**Background**

Hotels, restaurants and house owners want an outdoor gas fire for the terrace: a round, low bowl in which a decorative flame burns over loose lava rock. It isn't for cooking or solid fuel. Guests sit around it, lean on it and sit on its rim. There is natural gas at the site but no electricity.

**Goals**

- Fire visible from all sides: opening at least 900 mm, flames spread over at least 320 mm.
- A flat rim at least 80 mm wide, no higher than 480 mm.
- Heat input of 16 to 21 kW at normal gas pressure.
- Lit with a long lighter. The user sets and shuts off the flame at the bowl; children can't turn on the gas when it is unattended.
- Gas joints can be serviced without moving the bowl.

**Constraints**

- 300 a year; works cost below EUR 2,500, with modest tooling.
- At most 1,500 mm across in use, controls included, and 160 kg with rock.
- 800 N pressed down anywhere on the rim must not tip it, with or without rock.
- Rim and outer wall at most 60 °C in still air at 25 °C.
- Gas: 17.4 mbar normal, 35 mbar maximum, 0.73 kg/m³, 38 MJ/m³. All joints tight at 35 mbar.
- Site pipe: 1/2-14 NPT male, upright, ending 70 mm above the paving.
- Rock: one 12 kg bag, about 15 litres, lying at least 100 mm below the rim for shelter from wind.
- Any space around gas fittings opens to outside air on two opposite sides, at least 10,000 mm² each. The base stands at least 10 mm clear of the paving.
- Outdoors all year. Rain must drain away and not reach the gas metering.

The designer's answer:

**1. Weight is a requirement, not a penalty**

The rim overhangs the feet, so a person on its outer edge tries to tip the bowl. I choose 1,219 mm outside and a 1,016 mm opening, which leaves a rim of about 100 mm. The feet stand on a 545 mm circle under the flat of the base. Across the gaps between them, the tipping line is 260 mm from the axis and the rim's edge is 349 mm beyond it. To resist 800 N there, the bowl must weigh 800 × 349 / 260 / 9.81 = about 110 kg without rock. The upper limit is 160 kg with rock.

- *A 3 mm steel shell* of the same form has about 2.7 m² of wall and weighs about 64 kg, or 88 kg with its fittings. It tips at about 640 N, so it would need ballast or feet outside the curved base.
- *A larger bowl*, 1,400 mm across with the same 15 mm wall, needs about 144 kg of aluminium for the shell alone. With plate, burner and rock it passes 160 kg.

**2. One thick casting for shell, well and feet**

The bowl is a single sand casting in A356 aluminium with a 15 mm wall. Rim, well, plate ring, lugs and feet come in one piece, without seams to leak or rust. The complete product is specified at 147 kg.

Fibre-reinforced cement is a serious rival: heavy, insulating and probably cheaper. But this wall carries 24 vent holes a side with only 9 mm between rows, a clamped valve, and six slim lugs. I prefer metal there, and accept that aluminium carries heat to the rim. Decision 5 deals with that.

At 300 a year a sand pattern suits the tooling limit better than a metal mould. The bowl is cast rim up over two cores, one for the well and one for the hollow. The wall is even except at the valve, inside corners are rounded, and feet and ring opening have 3° of draft.

**3. A dish that makes one bag of rock deep enough**

On a flat plate 864 mm across, 15 litres of rock would lie only 26 mm deep. The burner's ports are 36 mm above the floor and would stand bare. So the plate has a dish, 520 mm across its floor and 40 mm deep. The rock then lies about 50 mm deep and covers the arms' ports by 14 mm. The highest lumps stay about 120 mm below the rim.

The plate is spun from 2 mm stainless 304. The dish wall and an upturned lip stiffen it. At 220 °C it grows 864 × 17e-6 × 195 = 2.9 mm in diameter, so it lies loose with 7 mm of room all round. The sloping well centres it.

**4. A burner that drains away from its jet**

Four straight arms span 457 mm and put the outermost ports on a 370 mm circle. A ring burner would need rolled tube and feed spokes as well, and would leave the middle dark.

There are 36 ports of 2.5 mm, eight in each arm and four in the hub: 177 mm² against 12.6 mm² in the orifice. The burner therefore runs at a few pascals and the orifice alone sets the heat.

Rain enters open ports, so the hub is a cap over the inlet pipe. The pipe's mouth stands 1.5 mm above the arms' ports and 31 mm above a 3 mm weep hole. The hub's ports lie beside the pipe, not over it. The weep hole passes 7.1 / 184 = 4% of the gas. About 1 mm of water stays in each arm below its feed hole, and 3.5 mm in the hub below the weep hole.

With an orifice set for 19 kW at 17.4 mbar, the heat would rise at 35 mbar by √(35 / 17.4), to about 27 kW. A bought regulator ahead of the valve therefore holds the gas to 10 mbar.

The 4 mm orifice passes 0.8 × 12.6 mm² × √(2 × 1,000 / 0.73) = 0.53 litres a second. At 38 MJ/m³ that is 20 kW. Valve and lines take about 1.4 of the 10 mbar, and so 7% of the heat, which leaves about 18.5 kW.

**5. Keeping the heat in the fire**

- Six ceramic bushes, 12 mm high, part the plate from the aluminium.
- A 560 mm stainless shield hangs 15 mm below the dish, between it and the gas lines.
- Reflective aluminium-flake paint covers the well.
- 76 mm of bare stainless pipe separates the burner flange from the brass coupling.

Soot on that paint would take the rim to 63 °C, so a stainless liner shades the well. Six tack welds hold it on the plate inside the lip, 16 mm from the well. However far aside the plate is put in, 9 mm of that stays. The liner ends 10 mm below the rim and leaves 969 mm open.

Clean paint takes in about 35% of the fire's radiant heat, and soot 95%. That makes the 13 °C between a clean rim at 50 °C and a sooty one. A liner that is black on both sides sends half of its 95% back and passes on 48%. High flames still reach the top 20 mm of the well, 13% of its depth. A sooty well then takes in 0.87 × 48 + 0.13 × 95 = 54%, and the rim reaches 50 + 13 × (54 - 35) / 60 = 54 °C. The air in the gap isn't counted, so this has to be tested sooty.

**6. A key that leaves with its owner**

A fixed knob would let any child open the gas. Instead a bought half-turn valve sits behind the wall and a loose key reaches its 6.35 mm square stem. Friction in the valve's taper plug holds any flame setting. Put in with its pointer to the left while the gas is shut, the key points right when it is open. The square also lets it go in three other ways, so the user has to know this.

The valve sits square to the wall, so its flange seats on a simple flat. The key therefore slopes 25° downwards. Its overhanging weight cocks it in the neck, but a knock could still drop it out and leave the fire on. So a bowed spring strip, 0.4 mm thick, is spot welded to the flat on its tip. The neck squeezes the bow from 1.4 to 0.9 mm, and it grips over the first 11 mm of the way out. A level valve would need a deep pocket in the casting.

**7. Air, water and service**

Two opposite vents, each of 24 holes of 25 mm, open the top of the hollow, where natural gas would gather. Each has 11,800 mm². Four gaps of 150 × 13 mm between the feet, and a 300 mm hole in the base, let in air and let out rain. The site pipe comes up through the same hole, 100 mm beside the axis, clear of the burner's fittings. It carries the regulator, which stands under the heat shield, out of the rain.

Both gas lines are 30 in long. The slack lets the plate be lifted, once the rock is out, to reach the joints. With liner, burner and shield it weighs 22 kg, so two people lift it.

**8. Making the pieces**

- Bowl: sand cast, drilled, painted.
- Burner plate: spun, trimmed, drilled. The bends are 8 mm on the top face, four thicknesses, and all holes are in the flat floor.
- Heat shield and hub flange: laser cut from 2 mm sheet, with one bolt pattern.
- Liner: laser cut from 2 mm stainless 304, rolled to a cone, seam welded, both ends ground level and smooth.
- Hub: turned from 304 bar, then milled and drilled.
- Arms: stock 25 × 1.5 mm tube, one end pressed shut, ports drilled.
- Legs: laser cut, one bend.
- Burner: TIG welded. All its parts are 304.
- Orifice and valve flange: turned from brass C360; the flange is chrome plated.
- Key: investment cast in 304, then drilled and broached. Die-casting tools wouldn't pay at 300 a year.
- Bought: valve, regulator, lines, gas fittings, coupling, inlet pipe, bushes, M6 fasteners, spacers, spring strip, rock.

**9. Assembly**

1. Weld the arms and flange to the hub, the inlet pipe into the flange, then a leg to each tip.
2. Tack weld the liner to the plate. Bolt the burner to the plate, with spacers and shield below.
3. Screw on the coupling and orifice with gas sealant.
4. Fit both lines to the valve on the bench, and a flare fitting to the regulator. Spot weld the spring strip to the key, by its end next to the socket's mouth.
5. Put the bushes in the lugs. Pass the valve's neck through the wall from inside and screw on its flange.
6. Put the regulator on the supply line.
7. Connect the burner line under the raised plate, then lower the plate.
8. Leak test and fire the bare burner.
9. On site, lift the plate to connect the site pipe, test the joints made there, lower the plate, pour in the rock and try the key.

**10. Check against the brief**

| Target | Verdict |
|---|---|
| Opening 900 mm | Met: 969 mm inside the liner |
| Flames over 320 mm | Met: outer ports on 370 mm |
| Flat rim 80 mm, height 480 mm | Met: almost 100 mm between edge radii, 432 mm |
| 1,500 mm across in use | Met: about 1,300 mm with the key in |
| 160 kg | Met: 147 kg specified, with rock. Each millimetre of extra wall adds about 7 kg, so the first castings must be weighed |
| 800 N on the rim | Met: tips at about 1,070 N on the outer edge, 980 N without rock |
| 16 to 21 kW | 18.5 to 20 kW by calculation as drawn, with the regulator at 10 mbar; to be worked out again with the flame-failure valve and its new orifice |
| Rock 100 mm below rim, one bag | Met: about 120 mm |
| Rim and wall 60 °C | Estimated 54 °C at the rim with liner and well sooty (decision 5), and 50 °C clean; both to be tested |
| Vents 10,000 mm² a side | Met: 11,800 mm² |
| 10 mm clear of paving | Met: 13 mm |
| Joints tight at 35 mbar | To be tested on every bowl |
| Site pipe | Met: 1/2 NPT female inlet on the regulator |
| Hand lighting, flame control, child safety | Met; child safety only while the key is taken away |
| Service without moving the bowl | Met, after removing the rock; the valve comes out with its lines for work on its own joints |
| Rain | Drainage and jet protection provided; to be tested |
| Outdoors all year | Not shown for corrosion: only paint parts the brass valve and flange from the aluminium. That joint needs a weathering test, and, if the paint fails, insulating washers and an insulating sleeve in a wider hole |
| EUR 2,500 | Not costed. Sand casting, flat laser-cut parts, stock tube and bought gas parts serve it, but all pieces have to be priced before release, the casting first |

Weak spots:

- The casting is the dearest piece.
- The key can still be pulled out by hand, which leaves the fire on. Along the slope its weight pulls with only 0.7 N; the spring strip must hold at least 5 N, which is to be tested. Against a hand that isn't enough: the flame-failure valve of decision 11 must also free its key only when shut.
- The liner's top edge gets up to 220 °C hot, 10 mm below the rim and 21 mm inside it. Fingers curled over the rim can touch it. A lower liner would take it out of reach but bare more of the well, so its height has to be settled in the sooty test. The instructions must warn of the edge.
- There is no flame sensor. If the wind blows out the fire, the user must shut the valve and wait. A key put in the wrong way can also let out unlit gas. A thermoelectric flame-failure valve must stop both; it needs no mains, but a button within reach.

**11. Unlit gas holds it back**

Protection against unlit gas is missed: the flame-failure valve isn't yet in the model that follows. Its button needs a place in the wall within reach, and its thermocouple one in the flame, clear of rain and rock. The way of the lead past the hot plate, and the orifice for the pressure that the valve takes, also have to be worked out. This holds up the release, since it protects people beside the fire.

design.py (build123d, millimetres) builds the pieces and their assembly, and ends with product, the parts list, where each made piece names the folder of its shop programs. Its other words: bodies: what moves as one, the first standing still; joins: how the copies of a body hold; joints: a tree, each at 0 in the pose drawn; holds_by: the pair that keeps a setting, or hand, or load; flexible: thin and springy; stops: copies that meet at the end of a range; order: each copy with the way it comes from, and how far; show: about six seconds of the product at work; comes_out: pulls right out; carries: the load of its use; yearly: how many are made in a year; spec: the ratings, loads, sizes and flows of such a product.

FILE: design.py
"""Outdoor fire bowl for natural gas, 19 kW, lit by hand."""
import math
from random import Random

from build123d import *


BOWL_D, OPENING_D, HEIGHT, EDGE_R = 1219, 1016, 432, 1
BELLY_R, BASE_D, BASE_BLEND = 490, 610, 130
WALL, CORNER_R = 15, 5
WELL_DEPTH, WELL_D, RING_BORE = 152, 858, 813  # the sloping well centres the plate over its ring
RESTS, REST_R, REST_W, REST_HOLE = 6, 350, 40, 10.5  # lugs of the ring that carry the plate, however far aside it is put in
BASE_HOLE = 300  # lets the site pipe and air in, and rain out
FOOT_D, FOOT_W, FOOT_H, FOOT_GAP = 545, 15, 13, 150  # four curved feet at the edge of the flat base
FOOT_ROOT, DRAFT = 4, 3
# Two opposite vents of 18 square inches each air the top of the hollow; rows and columns are in degrees
VENT_D, VENT_ROWS, VENT_COLUMNS, VENT_PITCH = 25, (8, 12, 16), 8, 3.5
VALVE_TILT, VALVE_HOLE = 25, 25  # the valve sits square to the far wall, its ports level to clear the ring
SEAT_DEPTH, PAD_D, CLAMPED = 1, 50, 22  # a flat outside, and a pad inside that leaves spanner room at the valve

# Threads
# Pipe threads are drawn without their 1:16 taper and their gas-rated sealant
NPT_D, NPT_PITCH, NPT_BORE = 21.3, 1.814, 18.3  # 1/2-14 NPT
NPT_L, NPT_ENGAGED, NPT_TAPPED, NPT_LEAD = 19, 13, 15, 1.5
FLARE_D, FLARE_PITCH = 23.8, 1.588  # 15/16-16, on the 45 degree flare of a 5/8 in gas connector
RELIEF_W, NPT_ROOT, FLARE_ROOT = 4, 18.4, 21.6  # run-out grooves

# Plate, heat shield and hub flange
SHEET = 2
PLATE_D, PLATE_HOLE, LIP_H = 864, 38, 12
DISH_D, DISH, SPIN_R = 520, 40, 8  # the dish's 45 degree wall stiffens the plate, gives when it is hot, and keeps the rock over the burner
DRAIN_D, DRAIN_RINGS = 8, ((80, 4), (230, 4))  # radius and count of each ring
BUSH_D, BUSH_H, BUSH_SHANK, BUSH_BORE = 20, 12, 10, 5  # ceramic: they part the hot stainless plate from the bowl
SHIELD_D, SHIELD_GAP = 560, 15
LINER_D, LINER_H = 840, 128  # across its foot, which stands on the plate's flat brim; its top stays below the rim
FLANGE_D, FLANGE_HOLE = 110, 21.7
BOLTS, BOLT_R, BOLT_HOLE = 4, 42, 6.6
BOLT_D, BOLT_L, BOLT_AF, HEAD_H, NUT_H = 6, 30, 10, 4, 5.2
WASHER_D, WASHER_BORE, WASHER_T = 12, 6.4, 1.6

# Burner
SPAN, ARMS = 457, 4
HUB_D, HUB_H, HUB_EDGE, CHAMBER_D, CHAMBER_L = 55, 44, 1, 36, 41
ARM_Z, SOCKET_D, SOCKET_FLOOR, FEED_D = 22, 25.25, 20, 20
TUBE_D, TUBE_WALL, TIP_FLAT = 25, 1.5, 10
PORT_D, PORTS, PORT_FIRST, PORT_PITCH = 2.5, 8, 18, 21
HUB_PORT_R = 15  # carry the flame from arm to arm, and lie beside the inlet pipe's mouth
WEEP_D, WEEP_Z, WEEP_ANGLE = 3, 5, 22.5  # drains hub and arms onto the plate
PIPE_L, PIPE_BORE, PIPE_TOP = 127, 15.8, 36  # its mouth stands above the arms' ports, so rain stays out; its length keeps the joints cool
LEG_W, LEG_REACH = 42, 24
ARM_L = SPAN / 2 - SOCKET_FLOOR
LEG_H = SHEET + ARM_Z - TUBE_WALL

# Orifice, coupling and fittings
JET_D = 4  # 20 kW of natural gas at the regulator's 10 mbar, less 7% for the losses in valve and lines
ORIFICE_DRILLED = 41
COUPLING_AF, COUPLING_L = 27, 38
FITTING_AF, FITTING_HEX, FITTING_BORE, HEX_EDGE = 25, 8, 12, 1.5
FLARE_L, CONE_TIP = 20, 13  # from the hexagon to the cone's tip, and across that tip
CONE_L = (FLARE_D - CONE_TIP) / 2

# Flexible lines, 30 in long: the slack lets the plate be lifted
LINE_D, LINE_WALL, LINE_BEND, LINE_STRAIGHT = 16, 0.5, 35, 50
NUT_AF, NUT_DEPTH, NUT_BACK = 27, 16, 4
BURNER_RUN = ((-190, 370, 170), (-138, 140, 75))
SUPPLY_RUN = ((200, 380, 190), (255, 130, 190))
SUPPLY_X, STUB_H = 100, 70  # the site's 1/2 in pipe rises so high through the base hole, beside the burner's fittings
REGULATOR_AF, REGULATOR_L, DOME_D, DOME_L = 30, 70, 60, 45

# Key valve and its flange
VALVE_L, VALVE_AF, PORT_DEPTH = 70, 28, 21
BARREL_D, BARREL_BACK, COLLAR_D, COLLAR_T, COLLAR_Z = 32, 19, 40, 4, 26
NECK_D, NECK_PITCH, NECK_L, NECK_BORE, NECK_LEAD = 20, 1.5, 24.5, 15, 1.5
PLUG_D, PLUG_L, PLUG_TAPER, PLAY, WAY_D, WAY_OFFSET = 22, 30, 1 / 10, 0.05, 8, 6.5
STEM_D, STEM_Z, SQUARE, SQUARE_L, SQUARE_LEAD = 11, 24, 6.35, 9, 0.5  # 1/4 in key square
LUG_D, LUG_R, LUG_H, TURN = 4, 8, 3, 180
ROSE_D, ROSE_T, ROSE_EDGE, SLEEVE_D, SLEEVE_L = 54, 5, 1.5, 24.5, 19
PIN_D, PIN_R = 4, 19  # for a pin spanner

# Key
KEY_D, KEY_L, KEY_OUT = 12, 130, 60
KEY_TIP_D, KEY_TIP_L, KEY_NECK, GATE_FLAT = 14, 28, 3, 0.7
KEY_SOCKET, KEY_SOCKET_L, KEY_PILOT, KEY_PILOT_L = 6.6, 9.5, 6.8, 12  # broached for the 1/4 in square
KEY_LEAD, KEY_MOUTH = 1, 10  # the chamfer finds the neck, and the countersink the stem
STRIP_W, STRIP_T, STRIP_Z = 4, 0.4, (2, 6, 14, 17, 25)  # a bowed spring on the gate's flat grips the valve's neck; its bends along the key
BOW_W, BOW_H, BOW_RIM, BOW_T, BOW_EDGE = 72, 36, 6, 7, 2
POINTER_L, POINTER_W, POINTER_T = 12, 8, 4  # put in pointing left, it points right while the gas is open

# Lava rock
LUMP_R, ROCK_H = 22, 57  # the highest lumps, over the dish's floor
LUMP_RINGS = ((0.85, 0), (1, 0.35), (1, 0.7), (0.65, 1))  # shares of a lump's radius and height

# Places
UP, DOWN = (Align.CENTER, Align.CENTER, Align.MIN), (Align.CENTER, Align.CENTER, Align.MAX)
RING_Z = HEIGHT - WELL_DEPTH
PLATE_Z = RING_Z + BUSH_H - DISH
SHIELD_Z = PLATE_Z - SHIELD_GAP - SHEET
BELLY = RadiusArc((BOWL_D / 2, HEIGHT), (BASE_D / 2, FOOT_H), BELLY_R)


def on_wall(turn, tilt):
    """A place on the belly, turned from its far side, whose z points out and so many degrees down."""
    return Rot(Z=turn) * Pos(0, BELLY.arc_center.X, BELLY.arc_center.Y) * Rot(X=-90 - tilt) * Pos(Z=BELLY_R)


AT_VENTS = [on_wall(side + (k - (VENT_COLUMNS - 1) / 2) * VENT_PITCH, tilt) for side in (-90, 90) for tilt in VENT_ROWS for k in range(VENT_COLUMNS)]
AT_SEAT = on_wall(0, VALVE_TILT) * Pos(Z=-SEAT_DEPTH)
AT_VALVE = AT_SEAT * Pos(Z=-CLAMPED - COLLAR_Z)
AT_RESTS = [Pos(Z=RING_Z) * place for place in PolarLocations(REST_R, RESTS)]
AT_HUB = Pos(Z=PLATE_Z + 2 * SHEET)
AT_SOCKETS = [place * Pos(Z=ARM_Z) for place in PolarLocations(SOCKET_FLOOR, ARMS)]
AT_HUB_PORTS = [place * Pos(Z=HUB_H) for place in PolarLocations(HUB_PORT_R, ARMS)]
AT_WEEP = Rot(Z=WEEP_ANGLE) * Pos(HUB_D / 2, 0, WEEP_Z) * Rot(Y=90)
AT_BOLTS = PolarLocations(BOLT_R, BOLTS, 180 / ARMS).locations
AT_DRAINS = [place for radius, count in DRAIN_RINGS for place in PolarLocations(radius, count, 180 / ARMS)]
AT_PIPE = AT_HUB * Pos(Z=PIPE_TOP - PIPE_L)
AT_COUPLING = AT_PIPE * Rot(X=180) * Pos(Z=-NPT_ENGAGED)
AT_ORIFICE = AT_COUPLING * Pos(Z=COUPLING_L + NPT_L - NPT_ENGAGED)
AT_OUTLET, AT_INLET = (AT_VALVE * Rot(Y=side) * Pos(Z=VALVE_L / 2 + NPT_L - NPT_ENGAGED) for side in (-90, 90))
AT_REGULATOR = Pos(SUPPLY_X, 0, STUB_H - NPT_ENGAGED)
AT_SUPPLY = AT_REGULATOR * Pos(Z=REGULATOR_L + NPT_L - NPT_ENGAGED)
TO_CONE = Pos(Z=FITTING_HEX + FLARE_L)


def hexagon(across_flats):
    return RegularPolygon(across_flats / 2, 6, major_radius=False)


def drill_hole(diameter, depth, point=140):
    """A blind hole down from z = 0, with the drill's point beyond its depth."""
    r = diameter / 2
    with BuildPart() as hole:
        with BuildSketch(Plane.XZ):
            Polygon((0, 0), (0, -depth - r / math.tan(math.radians(point / 2))), (r, -depth), (r, 0), align=None)
        revolve(axis=Axis.Z)
    return hole.part


def bowl_outline():
    """Half section of the bowl as if it were solid."""
    with BuildSketch() as outline:
        with BuildLine():
            add(BELLY)
            Polyline(BELLY @ 1, (0, FOOT_H), (0, RING_Z), (WELL_D / 2, RING_Z), (OPENING_D / 2, HEIGHT), BELLY @ 0)
        make_face()
        fillet(outline.vertices().sort_by_distance(BELLY @ 1)[0], BASE_BLEND)
        fillet(outline.vertices().sort_by_distance((WELL_D / 2, RING_Z))[0], CORNER_R)
    return outline.sketch


def hollow_section():
    """Half section of the room that leaves base, belly, rim, well and ring one wall thick."""
    with BuildSketch() as hollow:
        add(bowl_outline())
        offset(amount=-WALL)
        fillet(hollow.vertices().group_by(Axis.Y)[-1], CORNER_R)
        Rectangle(BASE_HOLE / 2, RING_Z - WALL, align=(Align.MIN, Align.MIN))
    return hollow.sketch


def bowl_form(hollow=True):
    """The shell, or the solid bowl, with the feet and the flat for the valve's flange."""
    with BuildPart() as form:
        with BuildSketch(Plane.XZ) as section:
            add(bowl_outline())
            fillet(section.vertices().group_by(Axis.Y)[-1], EDGE_R)
            if hollow:
                add(hollow_section(), mode=Mode.SUBTRACT)
        revolve(axis=Axis.Z)
        with BuildSketch(Plane.XY.offset(FOOT_H)) as feet:
            Circle(FOOT_D / 2)
            Circle(FOOT_D / 2 - FOOT_W, mode=Mode.SUBTRACT)
            with PolarLocations(0, 2, angular_range=180):
                Rectangle(BASE_D, FOOT_GAP, mode=Mode.SUBTRACT)
            fillet(feet.vertices(), FOOT_W / 3)
        extrude(amount=-FOOT_H, taper=DRAFT)
        base = form.faces().filter_by(Plane.XY).sort_by_distance((BASE_HOLE / 2, 0, FOOT_H))[0]
        fillet([edge for wire in base.inner_wires() if len(wire.edges()) > 1 for edge in wire.edges()], FOOT_ROOT)
        with Locations(AT_SEAT):
            Cylinder(PAD_D, WALL, align=UP, mode=Mode.SUBTRACT)
    return form.part


def valve_pad():
    """Flares at 45 degrees into the wall."""
    height = CLAMPED - WALL / 2
    return AT_SEAT * Pos(Z=-CLAMPED) * Cone(PAD_D / 2, PAD_D / 2 + height, height, align=UP, mode=Mode.PRIVATE)


def ring_opening(height=WALL):
    """The ring's bore, less its lugs, from the ring's underside up."""
    with BuildPart() as opening:
        with BuildSketch(Plane.XY.offset(RING_Z - WALL)) as bore:
            Circle(RING_BORE / 2)
            with PolarLocations(RING_BORE / 2, RESTS):
                SlotCenterPoint((0, 0), (RING_BORE / 2 - REST_R, 0), REST_W, mode=Mode.SUBTRACT)
            fillet(bore.vertices().sort_by_distance((0, 0, 0))[-2 * RESTS:], WALL)
        extrude(amount=height, taper=DRAFT)
    return opening.part


def make_bowl():
    with BuildPart() as bowl:
        add([bowl_form(), valve_pad()])
        add(ring_opening(), mode=Mode.SUBTRACT)
        for places, diameter in (([AT_SEAT], VALVE_HOLE), (AT_VENTS, VENT_D), (AT_RESTS, REST_HOLE)):
            with Locations(places):
                Hole(diameter / 2, 2 * WALL)
    return bowl.part


def make_plate_bush():
    with BuildPart() as bush:
        Cylinder(BUSH_D / 2, BUSH_H, align=UP)
        Cylinder(BUSH_SHANK / 2, BUSH_H, align=DOWN)
        Hole(BUSH_BORE / 2)
    return bush.part


def plate_top():
    """The plate's upper side from the axis outward: floor, wall, brim and lip."""
    lip, brim = PLATE_D / 2 - SHEET, DISH + SHEET
    return FilletPolyline((0, SHEET), (DISH_D / 2, SHEET), (DISH_D / 2 + DISH, brim), (lip, brim), (lip, DISH + LIP_H), radius=SPIN_R)


def make_burner_plate():
    with BuildPart() as plate:
        with BuildSketch(Plane.XZ):
            with BuildLine():
                plate_top()
                offset(amount=SHEET, side=Side.RIGHT)
            make_face()
        revolve(axis=Axis.Z)
        Hole(PLATE_HOLE / 2)
        with Locations(AT_BOLTS):
            Hole(BOLT_HOLE / 2)
        with Locations(AT_DRAINS):
            Hole(DRAIN_D / 2)
    return plate.part


def bolted_disc(diameter, hole):
    with BuildPart() as disc:
        Cylinder(diameter / 2, SHEET, align=UP)
        Hole(hole / 2)
        with Locations(AT_BOLTS):
            Hole(BOLT_HOLE / 2)
    return disc.part


def make_heat_shield():
    """Hangs under the dish, and keeps its radiation off the gas lines and the bowl."""
    return bolted_disc(SHIELD_D, PLATE_HOLE)


def make_liner():
    """A cone that shades the well, tacked to the plate, whose lip keeps it off the bowl."""
    lean = (OPENING_D - WELL_D) / 2 / WELL_DEPTH
    foot, top, across = LINER_D / 2, LINER_D / 2 + lean * LINER_H, SHEET * math.hypot(1, lean)
    with BuildPart() as liner:
        with BuildSketch(Plane.XZ):
            Polygon((foot - across, 0), (foot, 0), (top, LINER_H), (top - across, LINER_H), align=None)
        revolve(axis=Axis.Z)
    return liner.part


def make_hub_flange():
    """Also the floor of the hub's chamber."""
    return bolted_disc(FLANGE_D, FLANGE_HOLE)


def make_burner_hub():
    """A cap over the inlet pipe's mouth."""
    with BuildPart() as hub:
        Cylinder(HUB_D / 2, HUB_H, align=UP)
        chamfer(hub.edges().sort_by(Axis.Z)[-1], HUB_EDGE)
        Cylinder(CHAMBER_D / 2, CHAMBER_L, align=UP, mode=Mode.SUBTRACT)
        with Locations([place * Pos(X=HUB_D / 2 - SOCKET_FLOOR) * Rot(Y=90) for place in AT_SOCKETS]):
            CounterBoreHole(FEED_D / 2, SOCKET_D / 2, HUB_D / 2 - SOCKET_FLOOR, HUB_D / 2)
        with Locations(AT_HUB_PORTS):
            Hole(PORT_D / 2, 2 * (HUB_H - CHAMBER_L))
        with Locations(AT_WEEP):
            Hole(WEEP_D / 2, HUB_D / 2)
    return hub.part


def make_inlet_pipe():
    with BuildPart() as pipe:
        Cylinder(NPT_D / 2, PIPE_L, align=UP)
        chamfer(pipe.edges().sort_by(Axis.Z)[0], NPT_LEAD)
        Hole(PIPE_BORE / 2)
    return pipe.part


def make_burner_arm():
    """A tube along x whose far end is pressed shut. The weld to its leg runs across that end and seals it."""
    flat_from = ARM_L - TIP_FLAT
    round_to = flat_from - 1.2 * TUBE_D
    flat_w = math.pi * (TUBE_D - TUBE_WALL) / 2 + TUBE_WALL
    with BuildPart() as arm:
        for inset, mode in ((0, Mode.ADD), (TUBE_WALL, Mode.SUBTRACT)):
            with BuildSketch(Plane.YZ):
                Circle(TUBE_D / 2 - inset)
            extrude(amount=round_to, mode=mode)
            with BuildSketch(Plane.YZ.offset(round_to)):
                Circle(TUBE_D / 2 - inset)
            with BuildSketch(Plane.YZ.offset(flat_from)):
                SlotOverall(flat_w - 2 * inset, max(2 * (TUBE_WALL - inset), 0.1))
            loft(mode=mode)
        with BuildSketch(Plane.YZ.offset(flat_from)):
            SlotOverall(flat_w, 2 * TUBE_WALL)
        extrude(amount=TIP_FLAT)
        with Locations([(PORT_FIRST + k * PORT_PITCH, 0, TUBE_D / 2) for k in range(PORTS)]):
            Hole(PORT_D / 2, TUBE_D / 2)
    return arm.part


def make_burner_leg():
    """An angle: its top lies under the arm's flat tip, its edge stands on the plate."""
    with BuildPart() as leg:
        with BuildSketch(Plane.XZ) as section:
            Rectangle(LEG_REACH, LEG_H, align=(Align.MIN, Align.MAX))
            with Locations((0, -SHEET)):
                Rectangle(LEG_REACH - SHEET, LEG_H, align=(Align.MIN, Align.MAX), mode=Mode.SUBTRACT)
            fillet(section.vertices().sort_by_distance((LEG_REACH, 0))[0], 2 * SHEET)
            fillet(section.vertices().sort_by_distance((LEG_REACH - SHEET, -SHEET))[0], SHEET)
        extrude(amount=LEG_W / 2, both=True)
    return leg.part


def make_coupling():
    with BuildPart() as coupling:
        with BuildSketch():
            hexagon(COUPLING_AF)
        extrude(amount=COUPLING_L)
        with Locations(Rot(X=180), Pos(Z=COUPLING_L)):
            CounterBoreHole(NPT_BORE / 2, NPT_D / 2, NPT_TAPPED)
    return coupling.part


def adapter():
    """Unbored: a pipe thread down from z = 0, a hexagon, and a flare."""
    root, crest, flat = FLARE_ROOT / 2, FLARE_D / 2, FITTING_AF / 2
    with BuildPart() as fitting:
        with BuildSketch(Plane.XZ):
            Polygon((0, 0), (flat, 0), (flat + 2 * HEX_EDGE, HEX_EDGE), (flat + 2 * HEX_EDGE, FITTING_HEX - HEX_EDGE),
                    (flat, FITTING_HEX), (0, FITTING_HEX), align=None)
        revolve(axis=Axis.Z)
        with BuildSketch():
            hexagon(FITTING_AF)
        extrude(amount=FITTING_HEX, mode=Mode.INTERSECT)
        with BuildSketch(Plane.XZ), Locations((0, FITTING_HEX)):
            Polygon((0, 0), (root, 0), (root, RELIEF_W), (crest, RELIEF_W), (crest, FLARE_L - CONE_L),
                    (CONE_TIP / 2, FLARE_L), (0, FLARE_L), align=None)
        revolve(axis=Axis.Z)
        Cylinder(NPT_ROOT / 2, RELIEF_W, align=DOWN)
        with Locations((0, 0, -RELIEF_W)):
            Cylinder(NPT_D / 2, NPT_L - RELIEF_W, align=DOWN)
        chamfer(fitting.edges().sort_by(Axis.Z)[0], NPT_LEAD)
    return fitting.part


def make_orifice():
    """Its jet lies before the burner's two pipe joints, so that their sealant bears no supply pressure."""
    with BuildPart() as orifice:
        add(adapter())
        with Locations(TO_CONE):
            add(drill_hole(FITTING_BORE, ORIFICE_DRILLED), mode=Mode.SUBTRACT)
        Hole(JET_D / 2)
    return orifice.part


def make_flare_fitting():
    with BuildPart() as fitting:
        add(adapter())
        Hole(FITTING_BORE / 2)
    return fitting.part


def make_regulator():
    """Screws straight onto the site's pipe, and holds the gas to 10 mbar."""
    # Its diaphragm and spring are drawn as part of the body
    with BuildPart() as regulator:
        with BuildSketch():
            hexagon(REGULATOR_AF)
        extrude(amount=REGULATOR_L)
        with Locations(Pos(Z=REGULATOR_L / 2) * Rot(X=90)):
            Cylinder(DOME_D / 2, DOME_L, align=UP)
        with Locations(Rot(X=180), Pos(Z=REGULATOR_L)):
            CounterBoreHole(FITTING_BORE / 2, NPT_D / 2, NPT_TAPPED)
    return regulator.part

def flexible_line(start, run, end):
    """A gas connector between two flare fittings."""
    # Its corrugations are drawn smooth, and its captive nuts as part of it
    first, last = Plane(start * TO_CONE), Plane(end * TO_CONE)
    with BuildPart() as line:
        with BuildLine():
            FilletPolyline(first.origin, first.offset(LINE_STRAIGHT).origin, *run, last.offset(LINE_STRAIGHT).origin, last.origin, radius=LINE_BEND)
        with BuildSketch(first):
            Circle(LINE_D / 2)
            Circle(LINE_D / 2 - LINE_WALL, mode=Mode.SUBTRACT)
        sweep()
        with BuildSketch(first.offset(-NUT_DEPTH), last.offset(-NUT_DEPTH)):
            hexagon(NUT_AF)
        extrude(amount=NUT_DEPTH + NUT_BACK)
        with Locations(first, last):
            Cylinder(CONE_TIP / 2, NUT_BACK, align=UP, mode=Mode.SUBTRACT)
            Cone(FLARE_D / 2, CONE_TIP / 2, CONE_L, align=DOWN, mode=Mode.SUBTRACT)
            with Locations((0, 0, -CONE_L)):
                Cylinder(FLARE_D / 2, NUT_DEPTH, align=DOWN, mode=Mode.SUBTRACT)
    return line.part


def make_burner_line():
    return flexible_line(AT_OUTLET, BURNER_RUN, AT_ORIFICE)


def make_supply_line():
    return flexible_line(AT_INLET, SUPPLY_RUN, AT_SUPPLY)


def plug_cone():
    flare = PLUG_TAPER * PLUG_L / 4
    return Cone(PLUG_D / 2 + flare, PLUG_D / 2 - flare, PLUG_L, mode=Mode.PRIVATE)


def make_valve_body():
    """Half-turn gas cock: stem along z, inlet at +x, outlet at -x."""
    # The cap, the spring that seats the plug and the stem packing are drawn as part of the body
    with BuildPart() as body:
        with BuildSketch(Plane.YZ):
            hexagon(VALVE_AF)
        extrude(amount=VALVE_L / 2, both=True)
        with Locations((0, 0, COLLAR_Z)):
            Cylinder(BARREL_D / 2, COLLAR_Z + BARREL_BACK, align=DOWN)
            Cylinder(COLLAR_D / 2, COLLAR_T, align=DOWN)
            Cylinder(NECK_D / 2, NECK_L, align=UP)
        add(plug_cone(), mode=Mode.SUBTRACT)
        Cylinder(STEM_D / 2, STEM_Z, align=UP, mode=Mode.SUBTRACT)
        with Locations((0, 0, COLLAR_Z + NECK_L)):
            CounterSinkHole(NECK_BORE / 2, NECK_BORE / 2 + NECK_LEAD, COLLAR_Z + NECK_L - STEM_Z, 90)
        for side in (90, -90):
            with Locations(Rot(Y=side) * Pos(Z=VALVE_L / 2)):
                Hole(NPT_D / 2, PORT_DEPTH)
                with Locations((WAY_OFFSET, 0)):
                    Hole(WAY_D / 2, VALVE_L / 2)
        with BuildSketch(Plane.XY.offset(PLUG_L / 2)):
            SlotArc(CenterArc((0, 0), LUG_R, 0, TURN, mode=Mode.PRIVATE), LUG_D)
        extrude(amount=LUG_H, mode=Mode.SUBTRACT)
    return body.part


def make_valve_plug():
    """A lapped, greased taper, drawn shut. Its slanting bore meets both ways of the body after half a turn; the lug stops it at each end."""
    slant = math.degrees(math.atan2(PLUG_D / 2, WAY_OFFSET))
    with BuildPart() as plug:
        add(plug_cone())
        Cylinder((STEM_D - PLAY) / 2, STEM_Z, align=UP)
        Box(SQUARE, SQUARE, STEM_Z + SQUARE_L, align=UP)
        chamfer(plug.edges().group_by(Axis.Z)[-1], SQUARE_LEAD)
        with Locations((LUG_R, 0)):
            Cylinder((LUG_D - PLAY) / 2, PLUG_L / 2 + LUG_H - PLAY, align=UP)
        with Locations(Rot(Y=slant)):
            Hole(WAY_D / 2)
    return plug.part


def make_valve_flange():
    with BuildPart() as flange:
        Cylinder(ROSE_D / 2, ROSE_T, align=UP)
        chamfer(flange.edges().sort_by(Axis.Z)[-1], ROSE_EDGE)
        Cylinder(SLEEVE_D / 2, SLEEVE_L, align=DOWN)
        Hole(NECK_D / 2)
        with PolarLocations(PIN_R, 2):
            Hole(PIN_D / 2)
    return flange.part

def key_casting():
    top = KEY_L + BOW_RIM - BOW_EDGE
    with BuildPart() as key:
        with BuildSketch(Plane.XZ), Locations((0, KEY_L + BOW_H / 2)):
            Ellipse(BOW_W / 2, BOW_H / 2)
            Ellipse(BOW_W / 2 - BOW_RIM, BOW_H / 2 - BOW_RIM, mode=Mode.SUBTRACT)
        extrude(amount=BOW_T / 2, both=True)
        fillet(key.edges().filter_by(GeomType.LINE, reverse=True), BOW_EDGE)
        with BuildSketch(Plane.XZ), Locations((BOW_W / 2 - BOW_RIM + BOW_EDGE, KEY_L + BOW_H / 2)):
            SlotOverall(POINTER_L + BOW_RIM - BOW_EDGE, POINTER_W, align=(Align.MIN, Align.CENTER))
        extrude(amount=POINTER_T / 2, both=True)
        with BuildSketch(Plane.XZ) as shank:
            Polygon((0, 0), (KEY_TIP_D / 2, 0), (KEY_TIP_D / 2, KEY_TIP_L), (KEY_D / 2, KEY_TIP_L + KEY_NECK), (KEY_D / 2, top), (0, top), align=None)
            fillet(shank.vertices().sort_by_distance((KEY_D / 2, top))[0], BOW_EDGE)
            chamfer(shank.vertices().sort_by_distance((KEY_TIP_D / 2, 0))[0], KEY_LEAD)
        revolve(axis=Axis.Z)
        split(bisect_by=Plane.ZX.offset(KEY_TIP_D / 2 - GATE_FLAT), keep=Keep.BOTTOM)  # the casting's gate is ground off this flat
    return key.part


def make_key():
    with BuildPart() as key:
        add(key_casting())
        with Locations(Rot(X=180)):
            add(drill_hole(KEY_PILOT, KEY_PILOT_L, 118), mode=Mode.SUBTRACT)
            CounterSinkHole(KEY_PILOT / 2, KEY_MOUTH / 2, KEY_PILOT_L, 90)
        Box(KEY_SOCKET, KEY_SOCKET, KEY_SOCKET_L, align=UP, mode=Mode.SUBTRACT)
    return key.part


def make_spring_strip():
    """Lies along the flat on the key's tip. Drawn as the valve's neck squeezes it."""
    flat = KEY_TIP_D / 2 - GATE_FLAT
    crest = math.sqrt((NECK_BORE - PLAY) ** 2 - STRIP_W ** 2) / 2 - STRIP_T
    bow = list(zip((flat, flat, crest, crest, flat), STRIP_Z))
    with BuildPart() as strip:
        with BuildSketch(Plane.YZ):
            Polygon(*bow, *[(y + STRIP_T, z) for y, z in reversed(bow)], align=None)
        extrude(amount=STRIP_W / 2, both=True)
    return strip.part


def make_lava_rock():
    """One bag of lumps: levelled, it lies 50 deep in the dish and 14 over the arms' ports."""
    # One layer is drawn, without the lumps that cover the burner
    chance, lumps = Random(1), []
    rows = int(PLATE_D / LUMP_R / 1.5) | 1
    for spot in HexLocations(LUMP_R, rows, rows):
        centre = spot.position
        reach = centre.length + LUMP_R
        across, along = sorted((abs(centre.X), abs(centre.Y)))
        on_arm = across < LUMP_R + (TUBE_D if along < SPAN / 3 else LEG_W) / 2 and along < SPAN / 2 + LEG_REACH + LUMP_R
        if reach < LINER_D / 2 - SPIN_R and centre.length > FLANGE_D / 2 + LUMP_R and not on_arm:
            foot = min(max(reach - DISH_D / 2, 0), DISH)
            corners = [Vector(r * LUMP_R * chance.uniform(0.88, 0.99), 0, foot + z * (ROCK_H - foot) * chance.uniform(0.7, 1))
                       .rotate(Axis.Z, angle + chance.uniform(0, 45)) for r, z in LUMP_RINGS for angle in range(0, 360, 60)]
            lumps.append(ConvexPolyhedron([centre + corner for corner in corners]).solid())
    return Compound(lumps)


def make_bolt():
    with BuildPart() as bolt:
        with BuildSketch():
            hexagon(BOLT_AF)
        extrude(amount=HEAD_H)
        Cylinder(BOLT_D / 2, BOLT_L, align=DOWN)
    return bolt.part


def make_washer(height=WASHER_T):
    with BuildPart() as washer:
        Cylinder(WASHER_D / 2, height, align=UP)
        Hole(WASHER_BORE / 2)
    return washer.part


def make_spacer():
    return make_washer(SHIELD_GAP)


def make_nut():
    with BuildPart() as nut:
        with BuildSketch():
            hexagon(BOLT_AF)
        extrude(amount=NUT_H)
        Hole(BOLT_D / 2)
    return nut.part


if __name__ == "__main__":
    arm, leg, fitting = make_burner_arm(), make_burner_leg(), make_flare_fitting()
    bush, bolt, spacer, washer, nut = make_plate_bush(), make_bolt(), make_spacer(), make_washer(), make_nut()
    assembly = Compound(children=[
        Location() * make_bowl(),  # Bowl-1
        *[place * bush for place in AT_RESTS],  # Plate bush
        Pos(Z=PLATE_Z) * make_burner_plate(),  # Burner plate-1
        Pos(Z=SHIELD_Z) * make_heat_shield(),  # Heat shield-1
        Pos(Z=PLATE_Z + SHEET) * make_hub_flange(),  # Hub flange-1
        AT_PIPE * make_inlet_pipe(),  # Inlet pipe-1
        AT_HUB * make_burner_hub(),  # Burner hub-1
        *[AT_HUB * place * arm for place in AT_SOCKETS],  # Burner arm
        *[AT_HUB * place * Pos(ARM_L - TIP_FLAT, 0, -TUBE_WALL) * leg for place in AT_SOCKETS],  # Burner leg
        *[AT_HUB * place * bolt for place in AT_BOLTS],  # Bolt
        *[Pos(Z=SHIELD_Z + SHEET) * place * spacer for place in AT_BOLTS],  # Spacer
        *[Pos(Z=SHIELD_Z - WASHER_T) * place * washer for place in AT_BOLTS],  # Washer
        *[Pos(Z=SHIELD_Z - WASHER_T - NUT_H) * place * nut for place in AT_BOLTS],  # Nut
        AT_COUPLING * make_coupling(),  # Coupling-1
        AT_ORIFICE * make_orifice(),  # Orifice-1
        *[place * fitting for place in (AT_OUTLET, AT_INLET, AT_SUPPLY)],  # Flare fitting
        AT_REGULATOR * make_regulator(),  # Regulator-1
        Location() * make_burner_line(),  # Burner line-1
        Location() * make_supply_line(),  # Supply line-1
        AT_VALVE * make_valve_body(),  # Valve body-1
        AT_VALVE * make_valve_plug(),  # Valve plug-1
        AT_SEAT * make_valve_flange(),  # Valve flange-1
        AT_VALVE * Pos(Z=STEM_Z) * make_key(),  # Key-1
        AT_VALVE * Pos(Z=STEM_Z) * make_spring_strip(),  # Spring strip-1
        Pos(Z=PLATE_Z + DISH + SHEET) * make_liner(),  # Liner-1
        Pos(Z=PLATE_Z + SHEET) * make_lava_rock(),  # Lava rock-1
    ])


def thread(male, d, pitch, start, end, place=Location()):
    """A thread on the z axis of a place."""
    return {"male": male, "d": d, "pitch": pitch, "from": (place * Pos(Z=start)).position, "to": (place * Pos(Z=end)).position}


def pipe_ports(*mouths):
    return [thread(False, NPT_D, NPT_PITCH, 0, -NPT_TAPPED, place) for place in mouths]


def flare_nuts(*fittings):
    return [thread(False, FLARE_D, FLARE_PITCH, -NUT_DEPTH, -CONE_L, place * TO_CONE) for place in fittings]


def copies(name, count):
    return [f"{name}-{k + 1}" for k in range(count)]


ABOVE, BELOW, STEM = [0, 0, 1], [0, 0, -1], Plane(AT_VALVE).z_dir
ARM_COPIES, LEG_COPIES, BUSH_COPIES = copies("Burner arm", ARMS), copies("Burner leg", ARMS), copies("Plate bush", RESTS)
PIPE_END, FLARE = thread(True, NPT_D, NPT_PITCH, -NPT_L, -RELIEF_W), thread(True, FLARE_D, FLARE_PITCH, -CONE_L, RELIEF_W - FLARE_L, TO_CONE)
STAINLESS = {"material": "stainless steel 304", "finish": "stainless steel 304"}
BRASS = {"material": "brass C360", "finish": "brass"}
VALVE = {"bought": "half-turn gas key valve with sprung taper plug, 1/2 NPT, 1/4 in square stem, 35 mbar", "material": "brass CW617N", "finish": "brass"}

product = {
    "name": "Outdoor gas fire bowl, 48 in",
    "yearly": 300,
    "pieces": {
        "Bowl": {"folder": "bowl", "material": "aluminium A356", "finish": "#dcdad4 paint", "inside": "#d2d3d4 paint"},
        "Burner plate": {"folder": "burner_plate", **STAINLESS},
        "Heat shield": {"folder": "heat_shield", **STAINLESS},  # too large to tumble: its cut edges are deburred by hand
        "Hub flange": {"folder": "hub_flange", **STAINLESS},
        "Liner": {"folder": "liner", **STAINLESS},
        "Burner hub": {"folder": "burner_hub", **STAINLESS},
        "Burner arm": {"folder": "burner_arm", **STAINLESS},
        "Burner leg": {"folder": "burner_leg", **STAINLESS},
        "Orifice": {"folder": "orifice", **BRASS, "threads": [PIPE_END, FLARE]},
        "Valve flange": {"folder": "valve_flange", "material": "brass C360", "finish": "chrome",
                         "threads": [thread(False, NECK_D, NECK_PITCH, -SLEEVE_L, ROSE_T)]},
        "Key": {"folder": "key", **STAINLESS},
        "Valve body": {**VALVE, "threads": [thread(True, NECK_D, NECK_PITCH, COLLAR_Z, COLLAR_Z + NECK_L),
                                            *pipe_ports(*(Rot(Y=side) * Pos(Z=VALVE_L / 2) for side in (90, -90)))]},
        "Valve plug": VALVE,
        "Inlet pipe": {"bought": "pipe nipple 1/2 NPT x 5 in, schedule 40, threaded one end", **STAINLESS, "threads": [thread(True, NPT_D, NPT_PITCH, 0, NPT_L)]},
        "Coupling": {"bought": "hexagon pipe coupling 1/2 NPT, 1-1/16 in across flats x 1-1/2 in", **BRASS, "threads": pipe_ports(Rot(X=180), Pos(Z=COUPLING_L))},
        "Flare fitting": {"bought": "gas connector adapter, 1/2 NPT male x 15/16-16 flare", **BRASS, "threads": [PIPE_END, FLARE]},
        "Regulator": {"bought": "gas appliance regulator, 1/2 NPT female, 17 to 35 mbar in, 10 mbar out, 2 m3/h, with vent limiter, for any position",
                      "material": "aluminium A356", "finish": "#8c9094 paint", "threads": pipe_ports(Rot(X=180), Pos(Z=REGULATOR_L))},
        "Burner line": {"bought": "corrugated stainless gas connector 5/8 x 30 in, whistle-free, 15/16-16 flare nuts", **STAINLESS,
                        "flexible": True, "threads": flare_nuts(AT_OUTLET, AT_ORIFICE)},
        "Supply line": {"bought": "corrugated stainless gas connector 5/8 x 30 in, 15/16-16 flare nuts", **STAINLESS,
                        "flexible": True, "threads": flare_nuts(AT_INLET, AT_SUPPLY)},
        "Bolt": {"bought": f"ISO4017 M{BOLT_D}x{BOLT_L}", **STAINLESS},
        "Plate bush": {"bought": f"steatite shoulder bush, head {BUSH_D} x {BUSH_H}, shank {BUSH_SHANK}", "material": "ceramic", "finish": "#e8e2d0 stone", "grams": 12},
        "Spacer": {"bought": f"round spacer for M6, {WASHER_D} x {SHIELD_GAP}", **STAINLESS},
        "Washer": {"bought": "ISO7089 M6", **STAINLESS},
        "Nut": {"bought": "ISO4032 M6", **STAINLESS},
        "Spring strip": {"bought": f"bowed spring strip {STRIP_Z[-1] - STRIP_Z[0]} x {STRIP_W} x {STRIP_T}, spring hard, 1.4 high when free", **STAINLESS},
        # Loose lumps that are poured in, listed as one piece
        "Lava rock": {"bought": "lava rock, 27 lb bag", "material": "stone", "finish": "#3d3230 stone", "grams": 12200},
    },
    "bodies": {"bowl": ["Bowl-1"], "plug": ["Valve plug-1"], "key": ["Key-1", "Spring strip-1"]},
    "joins": [
        # TIG fillet welds, gas-tight round the inlet pipe, the hub's foot and each arm's root, and across each tip
        ["Inlet pipe-1", "Hub flange-1", "weld"],
        *[[name, "Burner hub-1", "weld"] for name in [*ARM_COPIES, "Hub flange-1"]],
        *[[*pair, "weld"] for pair in zip(LEG_COPIES, ARM_COPIES)],
        ["Liner-1", "Burner plate-1", "weld"],  # six tacks inside its foot
        ["Spring strip-1", "Key-1", "weld"],  # one spot, at the end next to the socket's mouth: the other end slides
        *[[name, "Bowl-1", "rests"] for name in BUSH_COPIES],
        *[["Burner plate-1", name, "rests"] for name in BUSH_COPIES],  # it also lifts out with the burner, as far as the burner line reaches
        ["Lava rock-1", "Burner plate-1", "rests"],
    ],
    "joints": [
        # The friction of its sprung taper keeps the plug set; the spring strip grips the neck and keeps the key in
        {"name": "valve", "type": "hinge", "on": "bowl", "moves": "plug", "at": AT_VALVE.position, "axis": STEM,
         "range": [0, TURN], "holds_by": ["Valve plug-1", "Valve body-1"]},
        {"name": "key", "type": "slide", "on": "plug", "moves": "key", "at": AT_VALVE.position, "axis": STEM,
         "range": [0, KEY_OUT], "comes_out": True, "holds_by": ["Spring strip-1", "Valve body-1"]},
    ],
    "stops": [
        *[{"joint": "valve", "at": angle, "between": ["Valve plug-1", "Valve body-1"]} for angle in (0, TURN)],
        {"joint": "key", "at": 0, "between": ["Key-1", "Valve plug-1"]},
    ],
    "order": [
        {"group": "burner", "steps": [
            {"put": ["Burner hub-1"]},
            *[{"put": [name], "from": Plane(place).x_dir, "travel": 30} for name, place in zip(ARM_COPIES, AT_SOCKETS)],
            {"put": ["Hub flange-1"], "from": BELOW, "travel": 40},
            {"put": ["Inlet pipe-1"], "from": BELOW, "travel": 50},
            {"put": LEG_COPIES, "from": BELOW, "travel": 60},
            {"put": ["Burner plate-1"], "from": BELOW, "travel": 160},
            {"put": ["Liner-1"], "from": ABOVE, "travel": 160},
            {"put": copies("Bolt", BOLTS), "from": ABOVE, "travel": 80},
            *[{"put": names, "from": BELOW, "travel": 100}
              for names in (copies("Spacer", BOLTS), ["Heat shield-1"], copies("Washer", BOLTS), copies("Nut", BOLTS), ["Coupling-1"], ["Orifice-1"])]]},
        {"group": "valve", "steps": [
            {"put": ["Valve body-1", "Valve plug-1"]},
            {"put": ["Flare fitting-1"], "from": [-1, 0, 0], "travel": 30},
            {"put": ["Flare fitting-2"], "from": [1, 0, 0], "travel": 30},
            {"put": ["Burner line-1"], "from": [-1, 0, 0], "travel": 30},
            {"put": ["Supply line-1"], "from": [1, 0, 0], "travel": 30}]},
        {"group": "regulator", "steps": [
            {"put": ["Regulator-1"]},
            {"put": ["Flare fitting-3"], "from": ABOVE, "travel": 30}]},
        {"group": "key", "steps": [
            {"put": ["Key-1"]},
            {"put": ["Spring strip-1"], "from": Plane(AT_VALVE).y_dir, "travel": 30}]},
        {"put": ["Bowl-1"]},
        {"put": BUSH_COPIES, "from": ABOVE, "travel": 180},
        {"put": ["@valve"], "path": [STEM * -28, [0, -50, -50], [0, -170, 0], [0, 0, 450]]},
        {"put": ["Valve flange-1"], "from": STEM, "travel": 100},  # 25 Nm, on thread-locking compound that is not listed
        {"put": ["@regulator"], "from": BELOW, "travel": 30},
        # The burner line's last nut is tightened under the raised plate, before that is lowered
        {"put": ["@burner"], "from": ABOVE, "travel": 350},
        {"put": ["Lava rock-1"], "from": ABOVE, "travel": 200},
        {"put": ["@key"], "from": STEM, "travel": 100},
    ],
    "show": [
        {"move": {"valve": TURN}, "seconds": 1.5},
        {"light": True, "seconds": 1},
        {"move": {"valve": 0}, "seconds": 1.5},
        {"move": {"key": KEY_OUT}, "seconds": 1},
        {"move": {"key": 0}, "seconds": 1},
    ],
    "carries": [{"on": ["Burner plate-1"], "newtons": 183}],  # the rock and the liner
    "spec": {
        "size": [BOWL_D, None, HEIGHT],
        "grams": 147000,
        "mates": [["Regulator-1", "NPT 1/2"]],  # the site pipe takes this end and holds it
        "hot": {**dict.fromkeys(["Burner hub-1", *ARM_COPIES, *LEG_COPIES], 450), "Burner plate-1": 220, "Liner-1": 220,
                "Heat shield-1": 120, "Coupling-1": 75, "Orifice-1": 70, "Burner line-1": 65, "Bowl-1": 54},
        "flows": [{"of": "natural gas", "bar": 0.035, "bore": 2.4, "open": {"valve": TURN}, "shut": {"valve": 0},
                   "in": (AT_REGULATOR * Pos(Z=2)).position,
                   "out": (AT_HUB * AT_SOCKETS[0] * Pos(PORT_FIRST + (PORTS - 1) * PORT_PITCH, 0, (TUBE_D - TUBE_WALL) / 2)).position}],
        "loads": [{"on": "Bowl-1", "newtons": 1000, "way": BELOW, "at": [0, -(BOWL_D + OPENING_D) / 4, HEIGHT]},  # an adult sitting on the rim
                  {"on": "Key-1", "newtons": 150, "way": BELOW, "at": (AT_VALVE * Pos(Z=STEM_Z + KEY_L)).position},
                  {"joint": "valve", "newton_metres": 6}],  # a hand's full force against a stop
    },
}
